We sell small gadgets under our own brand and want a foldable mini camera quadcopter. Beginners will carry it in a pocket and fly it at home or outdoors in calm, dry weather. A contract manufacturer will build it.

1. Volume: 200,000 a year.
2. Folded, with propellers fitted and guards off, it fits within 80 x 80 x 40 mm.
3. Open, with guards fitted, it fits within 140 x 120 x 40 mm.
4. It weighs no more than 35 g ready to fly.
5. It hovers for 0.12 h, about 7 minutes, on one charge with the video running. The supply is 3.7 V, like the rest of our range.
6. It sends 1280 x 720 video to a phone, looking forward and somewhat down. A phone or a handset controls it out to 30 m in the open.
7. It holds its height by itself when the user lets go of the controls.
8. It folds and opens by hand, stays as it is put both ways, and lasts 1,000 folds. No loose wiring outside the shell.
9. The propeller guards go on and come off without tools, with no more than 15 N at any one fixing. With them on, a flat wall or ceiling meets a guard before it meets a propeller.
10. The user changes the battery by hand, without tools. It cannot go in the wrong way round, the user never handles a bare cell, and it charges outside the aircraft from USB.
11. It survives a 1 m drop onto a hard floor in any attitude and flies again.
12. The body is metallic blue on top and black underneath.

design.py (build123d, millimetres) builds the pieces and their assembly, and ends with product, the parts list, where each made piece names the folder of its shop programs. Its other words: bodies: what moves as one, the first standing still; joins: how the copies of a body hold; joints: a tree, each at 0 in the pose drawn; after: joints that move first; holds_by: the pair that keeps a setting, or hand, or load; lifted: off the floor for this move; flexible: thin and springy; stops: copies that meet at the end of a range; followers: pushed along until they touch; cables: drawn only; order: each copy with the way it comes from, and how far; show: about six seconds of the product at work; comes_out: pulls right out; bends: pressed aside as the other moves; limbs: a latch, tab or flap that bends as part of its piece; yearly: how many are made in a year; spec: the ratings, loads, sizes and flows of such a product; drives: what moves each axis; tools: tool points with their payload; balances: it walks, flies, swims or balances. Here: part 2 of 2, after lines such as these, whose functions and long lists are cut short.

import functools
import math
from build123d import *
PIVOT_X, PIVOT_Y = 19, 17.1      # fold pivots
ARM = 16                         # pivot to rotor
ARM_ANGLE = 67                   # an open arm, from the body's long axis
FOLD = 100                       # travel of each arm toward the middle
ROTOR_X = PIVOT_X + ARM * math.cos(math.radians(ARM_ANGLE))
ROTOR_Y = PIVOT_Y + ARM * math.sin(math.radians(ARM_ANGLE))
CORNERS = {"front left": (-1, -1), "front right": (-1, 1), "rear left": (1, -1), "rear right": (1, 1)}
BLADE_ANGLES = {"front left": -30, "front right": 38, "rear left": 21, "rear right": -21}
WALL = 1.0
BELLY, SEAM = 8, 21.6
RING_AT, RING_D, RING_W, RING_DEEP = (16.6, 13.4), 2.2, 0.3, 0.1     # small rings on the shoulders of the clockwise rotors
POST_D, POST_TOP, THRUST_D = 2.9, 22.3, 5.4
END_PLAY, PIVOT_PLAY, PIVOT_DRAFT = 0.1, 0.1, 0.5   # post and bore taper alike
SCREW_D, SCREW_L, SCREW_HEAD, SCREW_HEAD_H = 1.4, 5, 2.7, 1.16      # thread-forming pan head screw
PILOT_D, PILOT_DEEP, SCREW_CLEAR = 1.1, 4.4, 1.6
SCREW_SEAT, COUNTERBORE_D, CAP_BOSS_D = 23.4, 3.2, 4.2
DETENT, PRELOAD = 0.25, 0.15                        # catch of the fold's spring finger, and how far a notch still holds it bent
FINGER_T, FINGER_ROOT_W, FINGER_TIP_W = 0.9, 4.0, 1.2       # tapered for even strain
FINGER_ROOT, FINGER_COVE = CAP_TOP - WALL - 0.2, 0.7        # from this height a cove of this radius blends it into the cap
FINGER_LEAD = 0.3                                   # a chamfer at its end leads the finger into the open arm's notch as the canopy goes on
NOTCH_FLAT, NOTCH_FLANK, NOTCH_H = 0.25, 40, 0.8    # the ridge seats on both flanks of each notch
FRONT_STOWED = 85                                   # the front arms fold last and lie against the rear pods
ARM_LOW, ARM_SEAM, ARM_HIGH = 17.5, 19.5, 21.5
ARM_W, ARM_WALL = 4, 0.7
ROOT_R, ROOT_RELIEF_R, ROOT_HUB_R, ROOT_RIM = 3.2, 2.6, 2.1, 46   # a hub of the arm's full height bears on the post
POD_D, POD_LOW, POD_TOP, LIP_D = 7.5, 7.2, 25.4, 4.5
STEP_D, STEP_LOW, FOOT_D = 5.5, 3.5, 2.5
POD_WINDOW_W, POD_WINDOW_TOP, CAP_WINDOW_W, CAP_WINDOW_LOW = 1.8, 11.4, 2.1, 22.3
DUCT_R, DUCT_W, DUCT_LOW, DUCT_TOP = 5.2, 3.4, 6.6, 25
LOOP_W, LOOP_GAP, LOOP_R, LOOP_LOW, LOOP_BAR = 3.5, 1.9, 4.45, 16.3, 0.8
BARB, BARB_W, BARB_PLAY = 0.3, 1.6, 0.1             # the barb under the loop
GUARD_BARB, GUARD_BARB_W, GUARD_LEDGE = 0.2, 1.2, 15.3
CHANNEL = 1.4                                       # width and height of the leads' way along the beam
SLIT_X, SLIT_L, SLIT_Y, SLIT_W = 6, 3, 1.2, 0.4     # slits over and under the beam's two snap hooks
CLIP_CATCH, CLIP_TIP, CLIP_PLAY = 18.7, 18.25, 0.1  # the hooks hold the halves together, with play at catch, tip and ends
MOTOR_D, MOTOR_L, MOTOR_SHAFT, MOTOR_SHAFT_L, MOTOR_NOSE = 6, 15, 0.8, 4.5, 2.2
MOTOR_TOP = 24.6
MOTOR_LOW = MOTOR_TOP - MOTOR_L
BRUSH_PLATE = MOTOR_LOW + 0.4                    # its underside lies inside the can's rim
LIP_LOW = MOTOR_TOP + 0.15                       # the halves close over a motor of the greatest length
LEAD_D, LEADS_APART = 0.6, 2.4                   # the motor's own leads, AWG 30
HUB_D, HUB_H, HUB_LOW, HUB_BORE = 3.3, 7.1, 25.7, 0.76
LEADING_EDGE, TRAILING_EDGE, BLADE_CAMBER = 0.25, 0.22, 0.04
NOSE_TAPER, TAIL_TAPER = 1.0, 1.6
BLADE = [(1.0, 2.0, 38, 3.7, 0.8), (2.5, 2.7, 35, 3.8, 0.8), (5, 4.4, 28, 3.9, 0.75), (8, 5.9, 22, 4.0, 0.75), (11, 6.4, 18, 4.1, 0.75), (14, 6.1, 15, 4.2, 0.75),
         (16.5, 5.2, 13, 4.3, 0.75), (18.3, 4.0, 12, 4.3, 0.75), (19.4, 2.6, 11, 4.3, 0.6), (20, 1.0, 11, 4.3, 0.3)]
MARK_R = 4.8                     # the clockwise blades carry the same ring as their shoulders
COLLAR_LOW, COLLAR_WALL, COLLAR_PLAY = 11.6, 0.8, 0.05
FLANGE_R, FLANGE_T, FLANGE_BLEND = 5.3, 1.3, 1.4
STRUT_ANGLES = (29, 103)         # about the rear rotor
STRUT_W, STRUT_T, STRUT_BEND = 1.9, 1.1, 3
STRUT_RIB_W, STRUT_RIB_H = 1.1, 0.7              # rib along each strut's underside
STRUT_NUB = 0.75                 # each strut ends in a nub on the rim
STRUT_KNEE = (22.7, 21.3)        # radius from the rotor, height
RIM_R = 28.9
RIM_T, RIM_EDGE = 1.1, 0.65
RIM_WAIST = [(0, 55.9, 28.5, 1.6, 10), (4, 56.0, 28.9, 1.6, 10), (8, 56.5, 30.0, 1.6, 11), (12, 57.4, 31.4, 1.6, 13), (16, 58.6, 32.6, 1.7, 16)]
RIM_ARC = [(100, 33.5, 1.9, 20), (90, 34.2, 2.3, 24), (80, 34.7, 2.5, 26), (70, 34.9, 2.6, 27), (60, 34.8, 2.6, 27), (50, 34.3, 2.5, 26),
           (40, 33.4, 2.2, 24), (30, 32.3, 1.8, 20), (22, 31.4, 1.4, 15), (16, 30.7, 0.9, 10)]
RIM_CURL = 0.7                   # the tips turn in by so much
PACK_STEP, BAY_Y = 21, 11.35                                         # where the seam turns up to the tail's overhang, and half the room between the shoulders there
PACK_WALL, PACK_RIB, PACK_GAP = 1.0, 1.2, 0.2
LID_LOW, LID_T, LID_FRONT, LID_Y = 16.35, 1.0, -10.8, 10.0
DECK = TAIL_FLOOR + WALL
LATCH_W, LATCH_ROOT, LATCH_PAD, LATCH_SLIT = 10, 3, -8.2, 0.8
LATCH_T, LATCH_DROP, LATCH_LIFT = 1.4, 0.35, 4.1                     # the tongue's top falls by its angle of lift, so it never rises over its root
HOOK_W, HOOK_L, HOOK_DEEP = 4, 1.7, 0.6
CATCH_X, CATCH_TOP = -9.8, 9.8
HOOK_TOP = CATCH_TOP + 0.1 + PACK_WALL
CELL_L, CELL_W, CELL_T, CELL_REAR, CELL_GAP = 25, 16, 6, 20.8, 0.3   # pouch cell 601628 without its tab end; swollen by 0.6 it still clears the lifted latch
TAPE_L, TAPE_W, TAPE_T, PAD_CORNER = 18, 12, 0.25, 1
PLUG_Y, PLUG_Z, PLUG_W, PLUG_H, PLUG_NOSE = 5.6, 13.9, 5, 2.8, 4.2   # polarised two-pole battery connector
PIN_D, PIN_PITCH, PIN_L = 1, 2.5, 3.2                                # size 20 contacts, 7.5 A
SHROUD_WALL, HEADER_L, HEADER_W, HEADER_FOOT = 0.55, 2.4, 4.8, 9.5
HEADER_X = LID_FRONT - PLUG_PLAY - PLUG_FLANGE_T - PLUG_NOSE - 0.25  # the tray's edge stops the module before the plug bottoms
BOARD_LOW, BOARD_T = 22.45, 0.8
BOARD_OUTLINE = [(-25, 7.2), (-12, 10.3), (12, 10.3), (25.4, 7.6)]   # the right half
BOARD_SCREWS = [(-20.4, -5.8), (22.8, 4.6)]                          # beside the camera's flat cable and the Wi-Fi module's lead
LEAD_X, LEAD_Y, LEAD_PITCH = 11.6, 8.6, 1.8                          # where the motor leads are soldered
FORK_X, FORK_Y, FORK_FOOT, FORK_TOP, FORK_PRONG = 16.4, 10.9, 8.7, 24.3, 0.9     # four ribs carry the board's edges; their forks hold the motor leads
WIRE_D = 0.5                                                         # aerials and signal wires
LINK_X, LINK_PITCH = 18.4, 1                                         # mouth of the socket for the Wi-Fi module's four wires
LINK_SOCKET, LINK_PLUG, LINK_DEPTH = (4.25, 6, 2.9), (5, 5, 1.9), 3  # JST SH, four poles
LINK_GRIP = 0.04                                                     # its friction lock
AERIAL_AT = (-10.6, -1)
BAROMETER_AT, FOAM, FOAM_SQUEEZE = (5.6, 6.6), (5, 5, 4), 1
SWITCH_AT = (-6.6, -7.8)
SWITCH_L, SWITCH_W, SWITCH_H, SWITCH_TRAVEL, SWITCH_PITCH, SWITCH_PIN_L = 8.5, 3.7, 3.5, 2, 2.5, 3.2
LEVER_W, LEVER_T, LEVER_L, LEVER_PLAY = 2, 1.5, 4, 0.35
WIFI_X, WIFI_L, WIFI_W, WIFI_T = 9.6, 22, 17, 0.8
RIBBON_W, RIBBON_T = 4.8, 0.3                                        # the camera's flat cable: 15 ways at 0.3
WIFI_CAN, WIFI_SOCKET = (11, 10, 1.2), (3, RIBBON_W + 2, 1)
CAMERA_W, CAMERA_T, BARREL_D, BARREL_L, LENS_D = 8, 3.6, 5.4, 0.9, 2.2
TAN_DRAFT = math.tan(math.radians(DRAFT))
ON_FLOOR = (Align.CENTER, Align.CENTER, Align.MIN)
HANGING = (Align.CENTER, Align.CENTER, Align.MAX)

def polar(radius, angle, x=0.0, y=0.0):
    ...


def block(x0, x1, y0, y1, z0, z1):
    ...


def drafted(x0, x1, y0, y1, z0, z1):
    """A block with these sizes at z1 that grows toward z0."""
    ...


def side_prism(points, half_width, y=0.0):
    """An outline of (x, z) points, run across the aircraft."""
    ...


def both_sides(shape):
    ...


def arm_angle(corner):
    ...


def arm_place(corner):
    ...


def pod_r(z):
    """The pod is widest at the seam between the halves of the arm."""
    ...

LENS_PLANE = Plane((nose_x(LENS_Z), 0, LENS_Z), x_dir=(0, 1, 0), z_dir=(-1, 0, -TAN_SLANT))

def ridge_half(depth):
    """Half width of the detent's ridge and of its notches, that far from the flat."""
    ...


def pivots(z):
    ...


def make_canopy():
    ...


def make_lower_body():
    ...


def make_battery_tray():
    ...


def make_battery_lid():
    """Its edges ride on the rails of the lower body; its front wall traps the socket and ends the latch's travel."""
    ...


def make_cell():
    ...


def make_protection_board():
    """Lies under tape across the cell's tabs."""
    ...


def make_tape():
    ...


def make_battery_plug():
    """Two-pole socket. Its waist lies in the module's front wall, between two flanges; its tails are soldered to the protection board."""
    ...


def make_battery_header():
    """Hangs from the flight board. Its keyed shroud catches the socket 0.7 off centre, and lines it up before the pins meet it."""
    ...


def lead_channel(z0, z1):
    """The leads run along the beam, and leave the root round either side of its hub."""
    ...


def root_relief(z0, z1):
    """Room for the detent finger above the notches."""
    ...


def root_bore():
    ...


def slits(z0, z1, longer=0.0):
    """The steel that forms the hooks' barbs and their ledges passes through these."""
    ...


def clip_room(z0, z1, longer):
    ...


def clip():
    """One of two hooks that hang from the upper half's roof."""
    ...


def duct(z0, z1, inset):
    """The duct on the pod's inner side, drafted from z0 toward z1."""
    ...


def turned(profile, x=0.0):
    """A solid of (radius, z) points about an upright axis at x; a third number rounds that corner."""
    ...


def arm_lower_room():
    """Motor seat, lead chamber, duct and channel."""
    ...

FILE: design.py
@functools.cache
def make_arm_lower():
    with BuildPart() as arm:
        add(turned([(0, 0), (FOOT_D / 2 - 0.04, 0, 1.0), (FOOT_D / 2, STEP_LOW), (STEP_D / 2 - 0.04, STEP_LOW, 0.8), (STEP_D / 2, POD_LOW - 0.5),
                    (pod_r(POD_LOW), POD_LOW + 0.2, 0.8), (POD_D / 2, ARM_SEAM), (0, ARM_SEAM)], ARM))
        with BuildSketch(Plane.XY.offset(ARM_LOW)):
            Circle(ROOT_R)
            Rectangle(ARM - 2, ARM_W, align=(Align.MIN, Align.CENTER))
        extrude(amount=ARM_SEAM - ARM_LOW)
        with BuildPart(mode=Mode.PRIVATE) as outer_duct:
            add(duct(ARM_SEAM, DUCT_LOW, 0))
            fillet(outer_duct.edges().group_by(Axis.Z)[0], 0.6)
        add(outer_duct.part)
        # barb for the upper half's loop
        root, low = ARM + POD_D / 2 - 0.3, LOOP_LOW + LOOP_BAR + BARB_PLAY
        add(side_prism([(root, low), (ARM + POD_D / 2 + BARB + 0.05, low), (ARM + POD_D / 2 + BARB + 0.05, low + 0.4), (root, ARM_SEAM)], BARB_W / 2))
        # barb for the guard: on over 15 degrees, off over 25
        skin = ARM + pod_r(GUARD_LEDGE)
        add(side_prism([(root, GUARD_LEDGE - 2.35), (skin + GUARD_BARB, GUARD_LEDGE - 0.65), (skin + GUARD_BARB, GUARD_LEDGE - 0.35), (root, GUARD_LEDGE + 0.6)], GUARD_BARB_W / 2))
        add(arm_lower_room(), mode=Mode.SUBTRACT)
        with Locations((ARM, 0, POD_WINDOW_TOP)):
            with PolarLocations(STEP_D / 2 + 0.03, 3, -90, 270):
                Box(2, POD_WINDOW_W, POD_WINDOW_TOP - POD_LOW + 1.2, align=(Align.MIN, Align.CENTER, Align.MAX), mode=Mode.SUBTRACT)
        add(slits(ARM_LOW, CLIP_CATCH + CLIP_PLAY, CLIP_PLAY), mode=Mode.SUBTRACT)
        # pivot bore; a detent notch for open and, either way round, one each for a folded rear and a folded front arm
        add(root_bore(), mode=Mode.SUBTRACT)
        with Locations((0, 0, ARM_LOW)):
            Cone((POST_D + PIVOT_PLAY) / 2 + 0.25, POST_D / 2, 0.3, align=ON_FLOOR, mode=Mode.SUBTRACT)
        with BuildSketch(Plane.XY.offset(ARM_LOW)):
            side = [(DETENT + 0.05 - ROOT_R, ridge_half(-0.05)), (-ROOT_R, ridge_half(DETENT))]
            for turn in (0, -FOLD, -FRONT_STOWED, FRONT_STOWED, FOLD):
                Polygon(*side, *[(x, -y) for x, y in side[::-1]], rotation=turn, align=None)
        extrude(amount=NOTCH_H, mode=Mode.SUBTRACT)
    return arm.part


@functools.cache
def arm_upper_room():
    """Bore over the motor, and channel."""
    bore = MOTOR_D / 2
    with BuildPart() as room:
        add(turned([(0, ARM_SEAM), (bore + 0.2, ARM_SEAM), (bore + 0.04, ARM_SEAM + 0.3), (bore, LIP_LOW), (0, LIP_LOW)], ARM))
        add(duct(ARM_SEAM, DUCT_TOP - ARM_WALL, ARM_WALL))
        add(lead_channel(ARM_SEAM, ARM_SEAM + CHANNEL / 2))
        add([clip_room(ARM_SEAM, ARM_HIGH - ARM_WALL, SLIT_W), *slits(ARM_SEAM, ARM_HIGH - ARM_WALL, SLIT_W)])
    return room.part


@functools.cache
def make_arm_upper():
    with BuildPart() as loop:               # two legs and a bar that snap over the lower half's barb
        add(side_prism([(ARM + 2.6, LOOP_LOW), (ARM + LOOP_R, LOOP_LOW), (ARM + LOOP_R - 0.05, ARM_SEAM + 1), (ARM + pod_r(POD_TOP) - 0.3, POD_TOP - 0.5),
                        (ARM + 2.6, POD_TOP - 0.5)], LOOP_W / 2))
        add(block(ARM, ARM + 6, -LOOP_GAP / 2, LOOP_GAP / 2, LOOP_LOW + LOOP_BAR, POD_TOP), mode=Mode.SUBTRACT)
        add(block(ARM, ARM + POD_D / 2 + 0.05, -LOOP_W, LOOP_W, 0, ARM_SEAM), mode=Mode.SUBTRACT)
    with BuildPart() as arm:
        add(turned([(0, ARM_SEAM), (POD_D / 2, ARM_SEAM), (pod_r(POD_TOP), POD_TOP, 0.5), (0, POD_TOP)], ARM))
        with BuildSketch(Plane.XY.offset(ARM_SEAM)):
            Circle(ROOT_R)
            Rectangle(ARM - 2, ARM_W, align=(Align.MIN, Align.CENTER))
        extrude(amount=ARM_HIGH - ARM_SEAM)
        add(root_relief(ARM_SEAM, ARM_HIGH), mode=Mode.SUBTRACT)
        with BuildPart(mode=Mode.PRIVATE) as hood:
            add(duct(ARM_SEAM, DUCT_TOP, 0))
            fillet(hood.edges().group_by(Axis.Z)[-1], 0.3)
        add(hood.part)
        add(loop.part)
        add(arm_upper_room(), mode=Mode.SUBTRACT)
        add(slits(ARM_SEAM, ARM_HIGH), mode=Mode.SUBTRACT)
        add(both_sides(clip()))
        with Locations((ARM, 0, LIP_LOW)):
            Cylinder(LIP_D / 2, 1, align=ON_FLOOR, mode=Mode.SUBTRACT)
        with BuildSketch(Plane.XY.offset(CAP_WINDOW_LOW)):
            with Locations((ARM, 0)):
                Rectangle(CAP_WINDOW_W, POD_D + 2)
                Circle(MOTOR_D / 2, mode=Mode.SUBTRACT)
        extrude(amount=POD_TOP - CAP_WINDOW_LOW, mode=Mode.SUBTRACT)
        add(root_bore(), mode=Mode.SUBTRACT)
    return arm.part


def make_motor_can():
    with BuildPart() as can:
        Cylinder(MOTOR_D / 2, MOTOR_L, align=HANGING)
        fillet(can.edges().group_by(Axis.Z)[-1], 0.4)
        with PolarLocations(MOTOR_D * 0.3, 3, 90):                         # vent dimples
            Hole(0.35, 0.6)
        Cylinder(MOTOR_NOSE / 2, 0.5, align=ON_FLOOR)                      # front bush
        with Locations((0, 0, -MOTOR_L)):                                  # the brush plate lies inside the rim
            Cylinder(MOTOR_D / 2 - 0.5, BRUSH_PLATE - MOTOR_LOW, align=ON_FLOOR, mode=Mode.SUBTRACT)
        with Locations((0, 0, 0.5)):
            Hole(MOTOR_SHAFT / 2 + 0.03, MOTOR_L - 2.5)
    return can.part


def make_motor_shaft():
    with BuildPart() as shaft:
        with Locations((0, 0, MOTOR_SHAFT_L)):
            Cylinder(MOTOR_SHAFT / 2, MOTOR_SHAFT_L + MOTOR_L - 3, align=HANGING)
        chamfer(shaft.edges().group_by(Axis.Z)[-1], 0.1)
    return shaft.part


# ---------------------------------------------------------------- propellers and guards
def lens_section(a, b, thick, edge):
    """A section from a to b with bowed faces and an upright land at each edge."""
    up = lambda p, dz: p + Vector(0, 0, dz)
    mid = (a + b) / 2
    return Wire([Edge.make_bezier(up(a, edge / 2), up(mid, thick - edge / 2), up(b, edge / 2)), Edge.make_line(up(b, edge / 2), up(b, -edge / 2)),
                 Edge.make_bezier(up(b, -edge / 2), up(mid, edge / 2 - thick), up(a, -edge / 2)), Edge.make_line(up(a, -edge / 2), up(a, edge / 2))])


def aerofoil(tail, nose, thick):
    """A cambered section with a rounded nose, thinned to its trailing edge."""
    chord = (nose - tail).length
    rear, front = min(0.4, TAIL_TAPER / chord), 1 - min(0.3, NOSE_TAPER / chord)
    camber = lambda share, at: 4 * BLADE_CAMBER * chord * (share * (1 - 2 * at) + at ** 2)      # on the mean line's tangent at that share of the chord
    # control points: share of the chord from the tail, where their tangent touches the mean line, thickness
    net = [(0, 0, TRAILING_EDGE), (0.6 * rear, rear, thick), (rear, rear, thick), ((rear + front) / 2, rear, thick), (front, front, thick),
           (0.2 * front + 0.8, front, thick), (1, 1, LEADING_EDGE)]
    back, face = ([tail + (nose - tail) * share + Vector(0, 0, camber(share, at) + side * t / 2) for share, at, t in net] for side in (1, -1))
    return Wire([*[Edge.make_bezier(*back[k:k + 3]) for k in (0, 2, 4)], Edge.make_line(back[-1], face[-1]),
                 *[Edge.make_bezier(*face[::-1][k:k + 3]) for k in (0, 2, 4)], Edge.make_line(face[0], back[0])])


def blade_chords():
    """Trailing and leading edge at each station of the blade on +x, for anticlockwise turning."""
    return [[Vector(r, side * wide / 2, z + side * wide / 2 * math.tan(math.radians(pitch))) for side in (-1, 1)] for r, wide, pitch, z, _ in BLADE]


@functools.cache
def blade():
    return Solid.make_loft([aerofoil(*chord, thick / math.cos(math.radians(pitch))) for chord, (_, _, pitch, _, thick) in zip(blade_chords(), BLADE)])


@functools.cache
def make_propeller_ccw():
    level = BLADE[0][3]
    with BuildPart() as propeller:
        add(turned([(0, 0), (HUB_D / 2 - 0.2, 0, 0.2), (HUB_D / 2 - 0.18, 1.3), (HUB_D / 2 - 0.03, 1.4), (HUB_D / 2, level), (HUB_D / 2 - 0.04, HUB_H, 1.5), (0, HUB_H)]))
        add([blade(), blade().rotate(Axis.Z, 180)])
        Cylinder(HUB_BORE / 2, MOTOR_TOP + MOTOR_SHAFT_L - HUB_LOW, align=ON_FLOOR, mode=Mode.SUBTRACT)
        Cone(HUB_BORE / 2 + 0.2, HUB_BORE / 2, 0.3, align=ON_FLOOR, mode=Mode.SUBTRACT)
    return propeller.part


def make_propeller_cw():
    with BuildPart() as ring:
        with BuildSketch():
            with Locations((MARK_R, 0)):
                Circle(RING_D / 2)
                Circle(RING_D / 2 - RING_W, mode=Mode.SUBTRACT)
        extrude(amount=HUB_H)
        add(blade().moved(Pos(0, 0, RING_DEEP)), mode=Mode.INTERSECT)
    with BuildPart() as propeller:
        add(make_propeller_ccw())
        add([ring.part, ring.part.rotate(Axis.Z, 180)])
        mirror(about=Plane.XZ, mode=Mode.REPLACE)
    return propeller.part


def rim_radius(angle):
    return RIM_R - RIM_CURL * max(0, (40 - angle) / 24) ** 2 - 0.4 * max(0, (angle - 90) / 10)


def rim_chords():
    """Inner and outer edge at each station of the right guard's rim, from the front tip to the rear tip."""
    half = RIM_WAIST + [(*polar(rim_radius(angle), angle, ROTOR_X, ROTOR_Y), *rest) for angle, *rest in RIM_ARC]
    rows = [(-x, *rest) for x, *rest in half[:0:-1]] + half
    chords = []
    for k, (x, y, z, wide, bank) in enumerate(rows):
        before, after = rows[max(k - 1, 0)], rows[min(k + 1, len(rows) - 1)]
        out = Vector(before[1] - after[1], after[0] - before[0]).normalized() + Vector(0, 0, math.tan(math.radians(bank)))
        chords.append([Vector(x, y, z) + out * (side * wide / 2) for side in (-1, 1)])
    return chords


def rim_edge(angle):
    """Radius and height of the rim's inner edge at that angle about the rear rotor, and its slopes across and along."""
    a, b = min(zip(RIM_ARC, RIM_ARC[1:]), key=lambda pair: abs(pair[0][0] + pair[1][0] - 2 * angle))
    z, wide, bank = (u + (v - u) * (angle - a[0]) / (b[0] - a[0]) for u, v in zip(a[1:], b[1:]))
    slope = math.tan(math.radians(bank))
    return rim_radius(angle) - wide / 2, z - slope * wide / 2, slope, (b[1] - a[1]) / math.radians(b[0] - a[0]) / RIM_R


def strut_path(angle):
    """Radius and height of a strut's middle in the flange, at its foot, at the knee and at the rim."""
    r, z, *_ = rim_edge(angle)
    return [(FLANGE_R - 0.9, LOOP_LOW - FLANGE_T / 2), (FLANGE_R + 1.2, LOOP_LOW - FLANGE_T / 2), STRUT_KNEE, (r + 0.2, z)]


def strut(angle):
    *path, knee, (r, z) = strut_path(angle)
    beyond = (r + 1, z + (z - knee[1]) / (r - knee[0]))
    _, _, bank, climb = rim_edge(angle)
    with BuildPart() as bar:
        with BuildLine(Plane.XZ) as spine:
            FilletPolyline(*path, knee, beyond, radius=STRUT_BEND)
        with BuildSketch(Plane.YZ.offset(path[0][0])):
            with Locations((0, path[0][1])):
                RectangleRounded(STRUT_W, STRUT_T, 0.25)
            with Locations((0, path[0][1] - STRUT_T / 2)):
                Trapezoid(STRUT_RIB_W, STRUT_RIB_H, 78, rotation=180, align=(Align.CENTER, Align.MIN))
        sweep(path=spine.wire())
        split(bisect_by=Plane((r, 0, z + STRUT_NUB), z_dir=(-bank, -climb, 1)), keep=Keep.BOTTOM)
    return bar.part.moved(Location((ROTOR_X, ROTOR_Y, 0), (0, 0, angle)))


def collar_shape(wall, low, high):
    """The taper of the pod with a lobe round its duct, grown by wall, and a lobe in the wall over its barb; the pod's axis is at the origin."""
    lobes = [(DUCT_R + 0.15, DUCT_W + 0.3, Align.MAX), (LOOP_R, GUARD_BARB_W + 0.6, Align.MIN)]
    with BuildPart() as shape:
        with Locations((0, 0, low)):
            Cone(pod_r(low) + COLLAR_PLAY + wall, pod_r(high) + COLLAR_PLAY + wall, high - low, align=ON_FLOOR)
        for reach, wide, side in lobes if wall else lobes[:1]:
            for z in (low, high):
                grown = wall - (LOOP_LOW - z) * 1.5 * TAN_DRAFT
                with BuildSketch(Plane.XY.offset(z)):
                    RectangleRounded(reach + grown, wide + 2 * grown, wide / 4 + wall * 0.7, align=(side, Align.CENTER))
            loft(ruled=True)
    return shape.part


def barb_channel():
    """Lets the pod's barb up to the ledge that clicks over it."""
    return drafted(POD_D / 2 - 1, pod_r(GUARD_LEDGE) + GUARD_BARB + 0.2, -GUARD_BARB_W / 2 - 0.2, GUARD_BARB_W / 2 + 0.2, COLLAR_LOW - 1, GUARD_LEDGE)


REAR_POD = Location((ROTOR_X, ROTOR_Y, 0), (0, 0, ARM_ANGLE))


@functools.cache
def make_guard():
    with BuildPart() as collar:
        add(collar_shape(COLLAR_WALL, COLLAR_LOW, LOOP_LOW))
        with BuildSketch(Plane.XY.offset(LOOP_LOW - FLANGE_T)) as flange:
            with Locations((0.8, 0)):
                Circle(FLANGE_R - 0.4)
            # it blends into the foot of each strut
            for angle in STRUT_ANGLES:
                Rectangle(FLANGE_R + 1.5, STRUT_W + 0.04, rotation=angle - ARM_ANGLE, align=(Align.MIN, Align.CENTER))
            fillet(flange.vertices().filter_by(lambda v: v.X > 0 and math.hypot(v.X, v.Y) < FLANGE_R + 1 and abs(v.Y) > 0.1), FLANGE_BLEND)
        extrude(amount=FLANGE_T)
    with BuildPart() as rear:
        add(collar.part.moved(REAR_POD))
        add([strut(angle) for angle in STRUT_ANGLES])
        add([room.moved(REAR_POD) for room in (collar_shape(0, COLLAR_LOW - 1, LOOP_LOW + 1), barb_channel())], mode=Mode.SUBTRACT)
    with BuildPart() as guard:
        add(Solid.make_loft([lens_section(a, b, RIM_T, RIM_EDGE) for a, b in rim_chords()]))
        add([rear.part, rear.part.mirror(Plane.YZ)])
    return guard.part


# ---------------------------------------------------------------- electronics and screws
def board_corners():
    return BOARD_OUTLINE + [(x, -y) for x, y in BOARD_OUTLINE[::-1]]


def lead_holes(corner):
    """Plus and minus of one motor."""
    sx, sy = CORNERS[corner]
    return [(sx * LEAD_X, sy * LEAD_Y), (sx * (LEAD_X + LEAD_PITCH), sy * (LEAD_Y - 0.4))]


SWITCH_PINS = [(SWITCH_AT[0] + k * SWITCH_PITCH, SWITCH_AT[1]) for k in (-1, 0, 1)]
SUPPLY_HOLES = [(HEADER_X - HEADER_L / 2, PLUG_Y + side * PIN_PITCH / 2) for side in (-1, 1)]     # plus, minus
LEAD_HOLE, SUPPLY_HOLE, SWITCH_HOLE = 0.6, 1.2, 0.9


def make_flight_board():
    with BuildPart() as board:
        with BuildSketch():
            Polygon(*board_corners()[::-1], align=None)
            for spots, d in ((BOARD_SCREWS, SCREW_CLEAR), (SWITCH_PINS, SWITCH_HOLE), (SUPPLY_HOLES, SUPPLY_HOLE),
                             ([p for corner in CORNERS for p in lead_holes(corner)] + [AERIAL_AT], LEAD_HOLE)):
                with Locations(*spots):
                    Circle(d / 2, mode=Mode.SUBTRACT)
        extrude(amount=BOARD_T)
    return board.part


def make_switch_body():
    """Hangs under the board, its lever toward -y."""
    with BuildPart() as body:
        Box(SWITCH_L, SWITCH_H, SWITCH_W, align=HANGING)
        with Locations((0, -SWITCH_H / 2, -SWITCH_W / 2)):
            Box(LEVER_W + SWITCH_TRAVEL, 2, LEVER_T + 0.2, mode=Mode.SUBTRACT)
        with GridLocations(SWITCH_PITCH, 0, 3, 1):
            Box(0.6, 0.4, SWITCH_PIN_L, align=ON_FLOOR)
    return body.part


def make_switch_lever():
    with BuildPart() as lever:
        with Locations((0, -SWITCH_H / 2 + 0.95, -SWITCH_W / 2)):
            Box(LEVER_W, LEVER_L + 0.95, LEVER_T, align=(Align.CENTER, Align.MAX, Align.CENTER))
        fillet(lever.faces().sort_by(Axis.Y)[0].edges(), 0.2)
    return lever.part


def make_wifi_module():
    with BuildPart() as module:
        with BuildSketch():
            RectangleRounded(WIFI_L, WIFI_W, 1)
        extrude(amount=WIFI_T)
        with Locations((0.5, 0, WIFI_T)):               # screening can over radio and video chip
            Box(*WIFI_CAN, align=ON_FLOOR)
        with Locations((-WIFI_L / 2 + 1.8, 0, WIFI_T)):  # socket for the camera's flat cable
            Box(*WIFI_SOCKET, align=ON_FLOOR)
    return module.part


def link_nose(grip=0.0):
    """What of the Wi-Fi module's plug enters its socket; two ribs along its top edges key it."""
    _, wide, high = LINK_PLUG
    ribs = both_sides(block(-LINK_DEPTH, 0, wide / 2 - 0.5, wide / 2, 0.3, high + 0.65))
    return block(-LINK_DEPTH, 0, -(wide + grip) / 2, (wide + grip) / 2, 0.3, high + 0.3) + ribs


def make_link_socket():
    """Stands on the flight board, its mouth toward the tail."""
    with BuildPart() as socket:
        Box(*LINK_SOCKET, align=(Align.MAX, Align.CENTER, Align.MIN))
        add(link_nose(), mode=Mode.SUBTRACT)
    return socket.part


def make_link_plug():
    long, wide, _ = LINK_PLUG
    with BuildPart() as plug:
        add(link_nose(LINK_GRIP))
        add(block(0, long - LINK_DEPTH, -wide / 2, wide / 2, 0.1, LINK_SOCKET[2] - 0.1))
    return plug.part


def make_camera():
    """Looks along +z; the holder's front face lies on the inside of the nose."""
    with BuildPart() as camera:
        Box(CAMERA_W, CAMERA_W, CAMERA_T, align=HANGING)
        chamfer(camera.edges().filter_by(Axis.Z), 0.8)
        Cylinder(BARREL_D / 2, BARREL_L, align=ON_FLOOR)
        with Locations((0, 0, BARREL_L)):
            Cone(LENS_D / 2 + 0.2, BARREL_D / 2 - 0.6, 0.4, align=HANGING, mode=Mode.SUBTRACT)
            Cylinder(LENS_D / 2 + 0.02, BARREL_L, align=HANGING, mode=Mode.SUBTRACT)
    return camera.part


def make_lens():
    with BuildPart() as lens:
        Cylinder(LENS_D / 2, 0.8, align=ON_FLOOR)
        fillet(lens.edges().group_by(Axis.Z)[-1], 0.3)
    return lens.part


def make_barometer_foam():
    """Its top sticks to the canopy, which presses its bare underside onto the sensor: open cells pass the air's pressure and keep out draught and light."""
    with BuildPart() as foam:
        Box(*FOAM, align=ON_FLOOR)
        fillet(foam.edges().filter_by(Axis.Z), PAD_CORNER)
    return foam.part

def make_screw():
    with BuildPart() as screw:
        add(turned([(0, -SCREW_L), (0.15, -SCREW_L), (SCREW_D / 2, 1.1 - SCREW_L), (SCREW_D / 2, 0), (SCREW_HEAD / 2, 0), (SCREW_HEAD / 2, SCREW_HEAD_H, 0.55), (0, SCREW_HEAD_H)]))
        with BuildSketch(Plane.XY.offset(SCREW_HEAD_H)):
            Rectangle(1.6, 0.4)
            Rectangle(0.4, 1.6)
        extrude(amount=-0.7, mode=Mode.SUBTRACT)
    return screw.part


def rotor_place(corner, z):
    sx, sy = CORNERS[corner]
    return Location((sx * ROTOR_X, sy * ROTOR_Y, z), (0, 0, BLADE_ANGLES[corner]))


if __name__ == "__main__":
    arm_lower, arm_upper, can, shaft = make_arm_lower(), make_arm_upper(), make_motor_can(), make_motor_shaft()
    propeller_cw, propeller_ccw, guard = make_propeller_cw(), make_propeller_ccw(), make_guard()
    screw, tape = make_screw(), make_tape()
    assembly = Compound(children=[
        Location() * make_lower_body(),  # Lower body-1
        Location() * make_canopy(),  # Canopy-1
        *[arm_place(c) * arm_lower for c in CORNERS],  # Arm lower half
        *[arm_place(c) * arm_upper for c in CORNERS],  # Arm upper half
        *[rotor_place(c, MOTOR_TOP) * can for c in CORNERS],  # Motor can
        *[rotor_place(c, MOTOR_TOP) * shaft for c in CORNERS],  # Motor shaft
        *[rotor_place(c, HUB_LOW) * propeller_cw for c in ("front left", "rear right")],  # Propeller CW
        *[rotor_place(c, HUB_LOW) * propeller_ccw for c in ("front right", "rear left")],  # Propeller CCW
        *[Rot(0, 0, angle) * guard for angle in (180, 0)],  # Guard
        *[Location(p) * screw for p in pivots(SCREW_SEAT) + [(x, y, BOARD_LOW + BOARD_T) for x, y in BOARD_SCREWS]],  # Screw
        Location() * make_battery_tray(),  # Battery tray-1
        Location() * make_battery_lid(),  # Battery lid-1
        Location((CELL_REAR, 0, LID_LOW - TAPE_T)) * make_cell(),  # Cell-1
        Location((CELL_REAR - CELL_L, 0, LID_LOW - TAPE_T)) * make_protection_board(),  # Protection board-1
        *[Location(p) * tape for p in ((CELL_REAR - CELL_L / 2, 0, LID_LOW - TAPE_T), (WIFI_X, 0, DECK))],  # Foam tape
        Location((LID_FRONT, PLUG_Y, PLUG_Z)) * make_battery_plug(),  # Battery plug-1
        Location((HEADER_X, PLUG_Y, PLUG_Z)) * make_battery_header(),  # Battery header-1
        Location((0, 0, BOARD_LOW)) * make_flight_board(),  # Flight board-1
        Location((*SWITCH_AT, BOARD_LOW)) * make_switch_body(),  # Slide switch body-1
        Location((SWITCH_AT[0] + SWITCH_TRAVEL / 2, SWITCH_AT[1], BOARD_LOW)) * make_switch_lever(),  # Slide switch lever-1
        Location((*BAROMETER_AT, BOARD_LOW + BOARD_T)) * make_barometer_foam(),  # Barometer foam-1
        Location((WIFI_X, 0, DECK + TAPE_T)) * make_wifi_module(),  # Wi-Fi module-1
        Location((LINK_X, 0, BOARD_LOW + BOARD_T)) * make_link_socket(),  # Link socket-1
        Location((LINK_X, 0, BOARD_LOW + BOARD_T)) * make_link_plug(),  # Link plug-1
        LENS_PLANE.location * Pos(0, 0, -WALL) * make_camera(),  # Camera-1
        LENS_PLANE.location * Pos(0, 0, -WALL) * make_lens(),  # Camera lens-1
    ])


# ---------------------------------------------------------------- the product
def on_arm(corner, point, way=None):
    """A point of an arm, and a direction there, in the aircraft's frame."""
    place = arm_place(corner)
    turned_way = [list(Vector(*way).normalized().rotate(Axis.Z, arm_angle(corner)))] if way else []
    return [list((place * Pos(*point)).position), *turned_way]


def motor_lead(corner, pole):
    """From the brush plate up the duct, along the beam and round the side of the hub that the arm folds away from; then a loop
    that gives the 4 mm which the fold winds on the hub, through the fork, and from above into the flight board."""
    sx, sy = CORNERS[corner]
    side, way = -sx * sy, (1, -1)[pole]
    y, z, rise, bend = way * (LEAD_D / 2 + 0.02), ARM_SEAM + way * LEAD_D / 2, ARM - MOTOR_D / 2 - 0.7, 3 * LEAD_D
    around = ROOT_HUB_R + LEAD_D / 2 + 0.03
    in_arm = [((ARM, way * LEADS_APART / 2, BRUSH_PLATE), (0, 0, -1)), ((ARM - 1.8, y, MOTOR_LOW - 1.7), (-1, 0, 0)), ((rise, y, MOTOR_LOW + 0.3), (0, 0, 1)),
              ((rise, y, ARM_SEAM - bend), (0, 0, 1)), ((rise - bend, y, ARM_SEAM), (-1, 0, 0)), ((SLIT_X + SLIT_L / 2, 0, z), (-1, 0, 0)), ((SLIT_X - SLIT_L / 2, 0, z), (-1, 0, 0)),
              ((*polar(around, side * 55), z), (*polar(1, side * 145), 0))]
    x, y = lead_holes("rear right")[pole]
    wider, in_fork, top = pole * LEAD_D, BOARD_LOW + (pole + 0.5) * LEAD_D, BOARD_LOW + BOARD_T
    in_body = [((PIVOT_X + around, PIVOT_Y, z), (0, -1, 0)), ((PIVOT_X + 1.6, PIVOT_Y - 4.4, z), (-0.1, -1, 0)),
               ((PIVOT_X + 1.5 + wider / 2, FORK_Y - 1.7 - wider / 4, SEAM - 0.4), (0.1, 0, 1)), ((FORK_X + WALL, FORK_Y, in_fork), (-1, 0.1, 0)), ((FORK_X - WALL / 2, FORK_Y, in_fork), (-1, 0, 0)),
               *[((x + 1.7, FORK_Y - 0.2, top + 0.5), (-1, -0.4, 0.3))] * (1 - pole), ((x, y, top + 0.1), (-0.2, -1, -0.8))]
    return [[f"{corner} arm", *on_arm(corner, *step)] for step in in_arm] + [["frame", *[[sx * x, sy * y, z] for x, y, z in step]] for step in in_body]


def link_wire(k):
    """From the Wi-Fi module's rear edge round the flight board's end to the plug."""
    y, end, level = (k - 1.5) * LINK_PITCH, BOARD_OUTLINE[-1][0], BOARD_LOW + BOARD_T + LINK_SOCKET[2] / 2
    return [["frame", [WIFI_X + WIFI_L / 2 - 1, y, DECK + TAPE_T + WIFI_T], [1, 0, 0.4]], ["frame", [end - 0.6, y, DECK + 1], [1, 0, 0]], ["frame", [end + 1.7, y, SEAM], UP],
            ["frame", [end - 0.2, y, level - 0.8], [-1, 0, 0.35]], ["frame", [LINK_X + LINK_PLUG[0] - LINK_DEPTH, y, level], [-1, 0, 0]]]


NUMBER = {corner: k + 1 for k, corner in enumerate(CORNERS)}
PROPELLER = {"front left": "Propeller CW-1", "rear right": "Propeller CW-2", "front right": "Propeller CCW-1", "rear left": "Propeller CCW-2"}
SPIN = {corner: -sx * sy for corner, (sx, sy) in CORNERS.items()}            # 1: anticlockwise from above; like hands on the diagonals, or it could not hold its heading
GUARD = {"left": ("Guard-1", "rear left"), "right": ("Guard-2", "rear right")}
GUARD_OFF, PACK_OUT, FINGER_BEND = 45, 45, 4.1
BLADES_STOWED = 110      # set so, the blades nest when the arms fold
MOTOR = "coreless motor 6 x 15, shaft 0.8, 3.7 V, 50000 rpm"
SWITCH = "slide switch SPDT, 8.5 x 3.7, 2 mm travel, lever 4, right angle, 0.5 A"
CELL = "lithium polymer pouch cell 601628, 3.7 V, 220 mAh, 30 C, 60 C in bursts, with a protection board that trips at 10 A and on its thermistor"
CAMERA = "camera module 8 x 8, 1280 x 720, fixed lens, on a flat cable of 15 ways"
UP, DOWN = [0, 0, 1], [0, 0, -1]


def blades_along(corner, direction):
    """The least turn that lays a propeller along a direction."""
    return (direction - BLADE_ANGLES[corner] + 90) % 180 - 90


def folding_way(corner):
    """The guard comes off, the arm's own blades lie along it and its neighbour's stand clear."""
    end, side = corner.split()
    other = f"{'rear' if end == 'front' else 'front'} {side}"
    return {f"{side} guard": GUARD_OFF, f"{corner} rotor": blades_along(corner, arm_angle(corner) - 10 * SPIN[corner]),
            f"{other} rotor": blades_along(other, 90 + 15 * SPIN[corner])}


def finger_limb(corner):
    face = DETENT + PRELOAD - ROOT_R
    outline = [(face + 0.08, 1), (face - 0.32, FINGER_ROOT_W / 2), (face - FINGER_T - 0.15, FINGER_ROOT_W / 2)]
    feet = [on_arm(corner, (x, side * y, 0))[0] for x, y in outline for side in (1, -1)]
    at, axis = on_arm(corner, (face - FINGER_T / 2, 0, FINGER_ROOT), (0, 1, 0))
    box = [[pick(p[0] for p in feet), pick(p[1] for p in feet), z] for pick, z in ((min, ARM_LOW - FINGER_LEAD), (max, FINGER_ROOT))]
    return {"name": f"{corner} detent", "of": "Canopy-1", "box": box, "at": at, "axis": axis, "range": [0, FINGER_BEND]}


product = {
    "name": "Folding pocket camera quadcopter",
    "yearly": 200000,
    "pieces": {
        "Lower body": {"folder": "lower_body", "material": "ABS", "finish": "black plastic"},
        "Canopy": {"folder": "canopy", "material": "ABS", "finish": "#2c4a6b paint"},
        "Arm lower half": {"folder": "arm_lower", "material": "PA6", "finish": "black plastic"},
        "Arm upper half": {"folder": "arm_upper", "material": "PA6", "finish": "black plastic"},
        "Propeller CW": {"folder": "propeller_cw", "material": "PP", "finish": "#2a2a2a plastic"},
        "Propeller CCW": {"folder": "propeller_ccw", "material": "PP", "finish": "#2a2a2a plastic"},
        "Guard": {"folder": "guard", "material": "PP", "finish": "black plastic", "flexible": True},      # its thin collars stretch over the pods' barbs
        "Battery tray": {"folder": "battery_tray", "material": "ABS", "finish": "black plastic"},
        "Battery lid": {"folder": "battery_lid", "material": "ABS", "finish": "black plastic"},
        "Flight board": {"folder": "flight_board", "material": "FR4", "finish": "green"},
        "Foam tape": {"folder": "foam_tape", "material": "foam", "finish": "grey foam"},
        "Barometer foam": {"folder": "barometer_foam", "material": "foam", "finish": "black foam"},
        "Motor can": {"bought": MOTOR, "material": "steel, nickel plated", "finish": "nickel", "grams": 1.6},
        "Motor shaft": {"bought": MOTOR, "material": "stainless steel", "finish": "steel", "grams": 0.09},
        "Screw": {"bought": f"TAPPING {SCREW_D}x{SCREW_L}", "finish": "nickel"},
        "Cell": {"bought": CELL, "material": "foil pouch, lithium polymer", "finish": "silver foil", "grams": 5.3},
        "Protection board": {"bought": CELL, "material": "circuit board under polyimide tape", "finish": "yellow tape", "grams": 0.4},
        "Battery plug": {"bought": "polarised two-pole power connector, socket for panels, 1.0 mm contacts at 2.5 mm pitch, 7.5 A", "material": "nylon with brass contacts", "finish": "white plastic", "grams": 0.17},
        "Battery header": {"bought": "polarised two-pole power connector, shrouded plug for boards, right angle, 1.0 mm pins at 2.5 mm pitch, 7.5 A", "material": "nylon with brass contacts", "finish": "white plastic", "grams": 0.36},
        "Link socket": {"bought": "JST SH socket SM04B-SRSS-TB, four poles, 1 A", "material": "nylon", "finish": "white plastic", "grams": 0.07},
        "Link plug": {"bought": "JST SH plug SHR-04V-S, four poles, 1 A", "material": "nylon", "finish": "white plastic", "grams": 0.04},
        "Slide switch body": {"bought": SWITCH, "material": "zinc steel", "finish": "zinc steel", "grams": 0.24},
        "Slide switch lever": {"bought": SWITCH, "material": "pom", "finish": "#c8924a plastic", "grams": 0.04},
        "Wi-Fi module": {"bought": "Wi-Fi video module 22 x 17, 3.7 V 0.8 W, with serial link", "material": "circuit board", "finish": "#1d5a35 plastic", "grams": 1.3},
        "Camera": {"bought": CAMERA, "material": "plastic", "finish": "black plastic", "grams": 0.45},
        "Camera lens": {"bought": CAMERA, "material": "glass", "finish": "#28407a plastic", "grams": 0.01},
    },
    "bodies": {
        "frame": ["Lower body-1", "Canopy-1"],
        **{f"{c} arm": [f"Arm lower half-{n}", f"Arm upper half-{n}", f"Motor can-{n}"] for c, n in NUMBER.items()},
        **{f"{c} propeller": [f"Motor shaft-{n}", PROPELLER[c]] for c, n in NUMBER.items()},
        **{f"{side} guard ring": [copy] for side, (copy, _) in GUARD.items()},
        "battery module": ["Battery tray-1", "Battery lid-1", "Cell-1", "Protection board-1", "Foam tape-1", "Battery plug-1"],
        "switch lever": ["Slide switch lever-1"],
    },
    "joins": [
        *[[f"Arm upper half-{n}", f"Arm lower half-{n}", "snap"] for n in NUMBER.values()],
        *[[f"Motor can-{n}", f"Arm lower half-{n}", "press"] for n in NUMBER.values()],
        *[[PROPELLER[c], f"Motor shaft-{n}", "press"] for c, n in NUMBER.items()],
        # welded by ultrasound; the tray is drawn with its energy directors as moulded, before they melt into the lid
        ["Battery lid-1", "Battery tray-1", "weld"],
        # the tapes stick on both sides, the barometer's foam on its top only; the camera lies in a pocket, and a dab of glue keeps it down
        ["Foam tape-1", "Battery lid-1", "glue"], ["Cell-1", "Foam tape-1", "glue"], ["Battery plug-1", "Protection board-1", "solder"],
        ["Camera-1", "Lower body-1", "glue"], ["Camera lens-1", "Camera-1", "glue"],
        ["Foam tape-2", "Lower body-1", "glue"], ["Wi-Fi module-1", "Foam tape-2", "glue"], ["Barometer foam-1", "Canopy-1", "glue"],
        *[[copy, "Flight board-1", "solder"] for copy in ("Slide switch body-1", "Battery header-1", "Link socket-1")], ["Link plug-1", "Link socket-1", "press"],
    ],
    "joints": [
        # a front arm reaches FOLD by itself, and FRONT_STOWED once the rear arm is folded
        *[{"name": f"{c} fold", "type": "hinge", "on": "frame", "moves": f"{c} arm", "at": [sx * PIVOT_X, sy * PIVOT_Y, ARM_SEAM], "axis": [0, 0, sx * sy],
           "range": [0, FOLD], "after": folding_way(c), "holds_by": ["Canopy-1", f"Arm lower half-{NUMBER[c]}"]} for c, (sx, sy) in CORNERS.items()],
        *[{"name": f"{c} rotor", "type": "hinge", "on": f"{c} arm", "moves": f"{c} propeller", "at": [sx * ROTOR_X, sy * ROTOR_Y, MOTOR_TOP], "axis": UP}
          for c, (sx, sy) in CORNERS.items()],
        *[{"name": f"{side} guard", "type": "slide", "on": "frame", "moves": f"{side} guard ring", "at": [ROTOR_X, CORNERS[c][1] * ROTOR_Y, LOOP_LOW], "axis": DOWN,
           "range": [0, GUARD_OFF], "comes_out": True, "lifted": True, "holds_by": [copy, f"Arm lower half-{NUMBER[c]}"]} for side, (copy, c) in GUARD.items()],
        {"name": "battery", "type": "slide", "on": "frame", "moves": "battery module", "at": [0, 0, LID_LOW], "axis": [1, 0, 0], "range": [0, PACK_OUT],
         "comes_out": True, "after": {"battery latch": LATCH_LIFT}, "holds_by": ["battery latch", "Lower body-1"]},
        {"name": "switch", "type": "slide", "on": "frame", "moves": "switch lever", "at": [*SWITCH_AT, BOARD_LOW - SWITCH_W / 2], "axis": [-1, 0, 0], "range": [0, SWITCH_TRAVEL],
         "holds_by": ["Slide switch lever-1", "Slide switch body-1"]},
    ],
    "stops": [
        *[{"joint": f"{c} fold", "at": at, "between": [f"Arm lower half-{n}", "Lower body-1"]} for c, n in NUMBER.items() for at in (0, FOLD)],
        *[{"joint": "switch", "at": at, "between": ["Slide switch lever-1", "Slide switch body-1"]} for at in (0, SWITCH_TRAVEL)],
    ],
    "limbs": [
        *[finger_limb(c) for c in CORNERS],
        {"name": "battery latch", "of": "Battery tray-1", "box": [[CATCH_X - HOOK_L - 0.3, -LATCH_W / 2 - 0.3, BELLY - 1], [LATCH_ROOT - 0.2, LATCH_W / 2 + 0.3, HOOK_TOP + 0.2]],
         "at": [LATCH_ROOT - 0.2, 0, BELLY + PACK_WALL / 2], "axis": [0, 1, 0], "range": [0, LATCH_LIFT]},
    ],
    "bends": [[GUARD[c.split()[1]][0], f"Arm lower half-{n}"] for c, n in NUMBER.items()],
    "followers": [{"joint": f"{c} detent", "between": [f"{c} detent", f"Arm lower half-{n}"], "toward": -1} for c, n in NUMBER.items()],
    # Direct drive at 0.69 mN m an ampere. Full throttle: 0.8 A, 0.5 mN m, 32,000 rpm and 12 g of thrust; hover: 26,000 rpm; speeding up: 1.5 A, 1.0 mN m.
    "drives": [{"joint": f"{c} rotor", "by": [f"Motor can-{n}", f"Motor shaft-{n}"], "rated": 0.0005, "peak": 0.001, "speed": 32000 * 6} for c, n in NUMBER.items()],
    "tools": [{"on": "Camera-1", "at": list(LENS_PLANE.origin), "payload_kg": 0}],      # it carries nothing but its own camera
    "balances": True,
    # Rails
    #   VBAT  3.7 V, 3.5 A at full throttle, 6.3 A with all four motors speeding up: cell (6.6 A, 13 in bursts), protection board, keyed socket and header (7.5 A),
    #         flight board (6.6 A); the module is charged outside, by a USB lead that ends in the same keyed shroud
    #   VSW   3.7 V, 6.3 A peak: VBAT through a P-channel MOSFET (Q5), whose gate the slide switch pulls down with 40 uA; feeds motors, regulator, Wi-Fi module and front lights
    #   +3V0  3.0 V, 50 mA: regulator on the flight board; feeds controller, radio, inertial sensor, barometer and tail light
    # Loads
    #   motors, 0.8 A each, 1.5 A peak: plus on VSW, minus on a low-side MOSFET (Q1 to Q4) with pull-down and freewheel diode; two leads through each arm
    #   current: a 10 milliohm shunt (R14) in the cell's return, read by the controller, which ramps the motors to stay under 6.3 A and cuts them 0.2 s after one is blocked
    #   inertial sensor and barometer: on the flight board's I2C bus; radio: on its SPI bus, with a wire aerial
    #   Wi-Fi module, 0.22 A: four wires and a keyed plug for VSW, ground and the serial link, and a wire aerial; camera: flat cable to the Wi-Fi module
    #   stop: the switch cuts VSW; a radio command drops the four motor gates
    "cables": [
        *[{"d": LEAD_D, "finish": f"{colour} plastic", "through": motor_lead(c, pole)}
          for c in CORNERS for pole, colour in enumerate(("red", "blue") if SPIN[c] < 0 else ("white", "black"))],
        *[{"d": WIRE_D, "finish": f"{colour} plastic", "through": link_wire(k)} for k, colour in enumerate(("red", "black", "yellow", "white"))],
        {"d": RIBBON_T, "finish": "#c8781e plastic", "through": [["frame", list(LENS_PLANE.from_local_coords((0, 0, -WALL - CAMERA_T))), list(-LENS_PLANE.z_dir)],
                                                                 ["frame", [LID_FRONT - 1, 0, DECK + 2.4], [1, 0, 0]],
                                                                 ["frame", [WIFI_X - WIFI_L / 2 + 0.3, 0, DECK + TAPE_T + WIFI_T + 0.5], [1, 0, 0]]]},
        # two quarter-wave aerials in the black body, clear of the metallised canopy: the radio's in the nose, the Wi-Fi module's in the tail
        {"d": WIRE_D, "finish": "white plastic", "through": [["frame", [*AERIAL_AT, BOARD_LOW + BOARD_T / 2], DOWN], ["frame", [AERIAL_AT[0] - 2.5, -6.8, DECK + 0.5], [-0.3, -0.2, -1]],
                                                             ["frame", [-14.5, -7.2, 12.5], DOWN], ["frame", [-16, -4, BELLY + 1.6], [-0.3, 1, 0]],
                                                             ["frame", [-17, 1.2, BELLY + 1.6], [0, 1, 0]]]},
        {"d": WIRE_D, "finish": "grey plastic", "through": [["frame", [WIFI_X, -7.4, DECK + TAPE_T + WIFI_T], [1, 0, 0.2]], ["frame", [PACK_STEP, -7.4, DECK + 1.4], [1, 0, -0.1]],
                                                            ["frame", [25.9, -3.5, DECK + 0.3], [0, 1, 0]], ["frame", [25.9, 8.5, DECK + 0.3], [0, 1, 0]]]},
    ],
    "order": [
        *[{"group": f"{c} arm", "steps": [{"put": [f"Arm lower half-{n}"]}, {"put": [f"Motor can-{n}", f"Motor shaft-{n}"], "from": UP, "travel": 20},
                                          {"put": [f"Arm upper half-{n}"], "from": UP, "travel": 20}]} for c, n in NUMBER.items()],
        {"group": "cell", "steps": [{"put": ["Cell-1", "Protection board-1"]}, {"put": ["Battery plug-1"], "from": [-1, 0, 0], "travel": 10}]},
        {"group": "battery", "steps": [{"put": ["Battery lid-1"]}, {"put": ["Foam tape-1"], "from": DOWN, "travel": 10}, {"put": ["@cell"], "from": DOWN, "travel": 15},
                                       {"put": ["Battery tray-1"], "from": DOWN, "travel": 15}]},
        {"group": "board", "steps": [{"put": ["Flight board-1"]}, {"put": ["Link socket-1"], "from": UP, "travel": 10},
                                     {"put": ["Slide switch body-1", "Slide switch lever-1"], "from": DOWN, "travel": 10}, {"put": ["Battery header-1"], "from": DOWN, "travel": 10}]},
        {"group": "canopy", "steps": [{"put": ["Canopy-1"]}, {"put": ["Barometer foam-1"], "from": DOWN, "travel": 15}]},
        {"put": ["Lower body-1"]},
        {"put": ["Camera-1", "Camera lens-1"], "path": [list(-LENS_PLANE.z_dir * 2), [0, 0, 20]]},
        {"put": ["Foam tape-2"], "from": UP, "travel": 15},
        {"put": ["Wi-Fi module-1"], "from": UP, "travel": 15},
        *[{"put": [f"@{c} arm"], "from": UP, "travel": 30} for c in CORNERS],
        {"put": ["@board"], "from": UP, "travel": 20},
        {"put": ["Screw-5", "Screw-6"], "from": UP, "travel": 15},
        {"put": ["Link plug-1"], "path": [[LINK_DEPTH + 0.3, 0, 0], [0, 0, 10]]},
        # the motor leads are soldered on the board's top, so a motor is changed with only the canopy off
        {"put": ["@canopy"], "from": UP, "travel": 25},
        {"put": [f"Screw-{n}" for n in NUMBER.values()], "from": UP, "travel": 15},
        {"put": ["@battery"], "from": [1, 0, 0], "travel": PACK_OUT},
        {"put": list(PROPELLER.values()), "from": UP, "travel": 15},
        {"put": ["Guard-1", "Guard-2"], "from": DOWN, "travel": GUARD_OFF},
    ],
    "show": [
        {"move": {"switch": SWITCH_TRAVEL}, "seconds": 0.4},
        {"light": True, "seconds": 0.2},
        {"move": {f"{c} rotor": SPIN[c] * 1800 + blades_along(c, sy * BLADES_STOWED) for c, (_, sy) in CORNERS.items()}, "seconds": 2.6, "steady": True},
        {"move": {"switch": 0, "left guard": GUARD_OFF, "right guard": GUARD_OFF}, "seconds": 0.8},
        {"move": {"rear left fold": FOLD, "rear right fold": FOLD}, "seconds": 1},
        {"move": {"front left fold": FRONT_STOWED, "front right fold": FRONT_STOWED}, "seconds": 1},
    ],
    # 48 g of thrust lift 31 g; a hover with video draws 2.34 A
    "spec": {"grams": 31, "volts": 3.7, "watts": 8.7, "run_hours": 0.12,
             # a rotor's full thrust, and the thumb that pushes a guard's collar over its barb
             "loads": [*[{"on": f"Motor can-{NUMBER[c]}", "newtons": 0.12, "way": UP, "at": [sx * ROTOR_X, sy * ROTOR_Y, MOTOR_TOP]} for c, (sx, sy) in CORNERS.items()],
                       *[{"on": copy, "newtons": 10, "way": UP, "at": [ROTOR_X, CORNERS[c][1] * ROTOR_Y, COLLAR_LOW]} for copy, c in GUARD.values()]]},
}
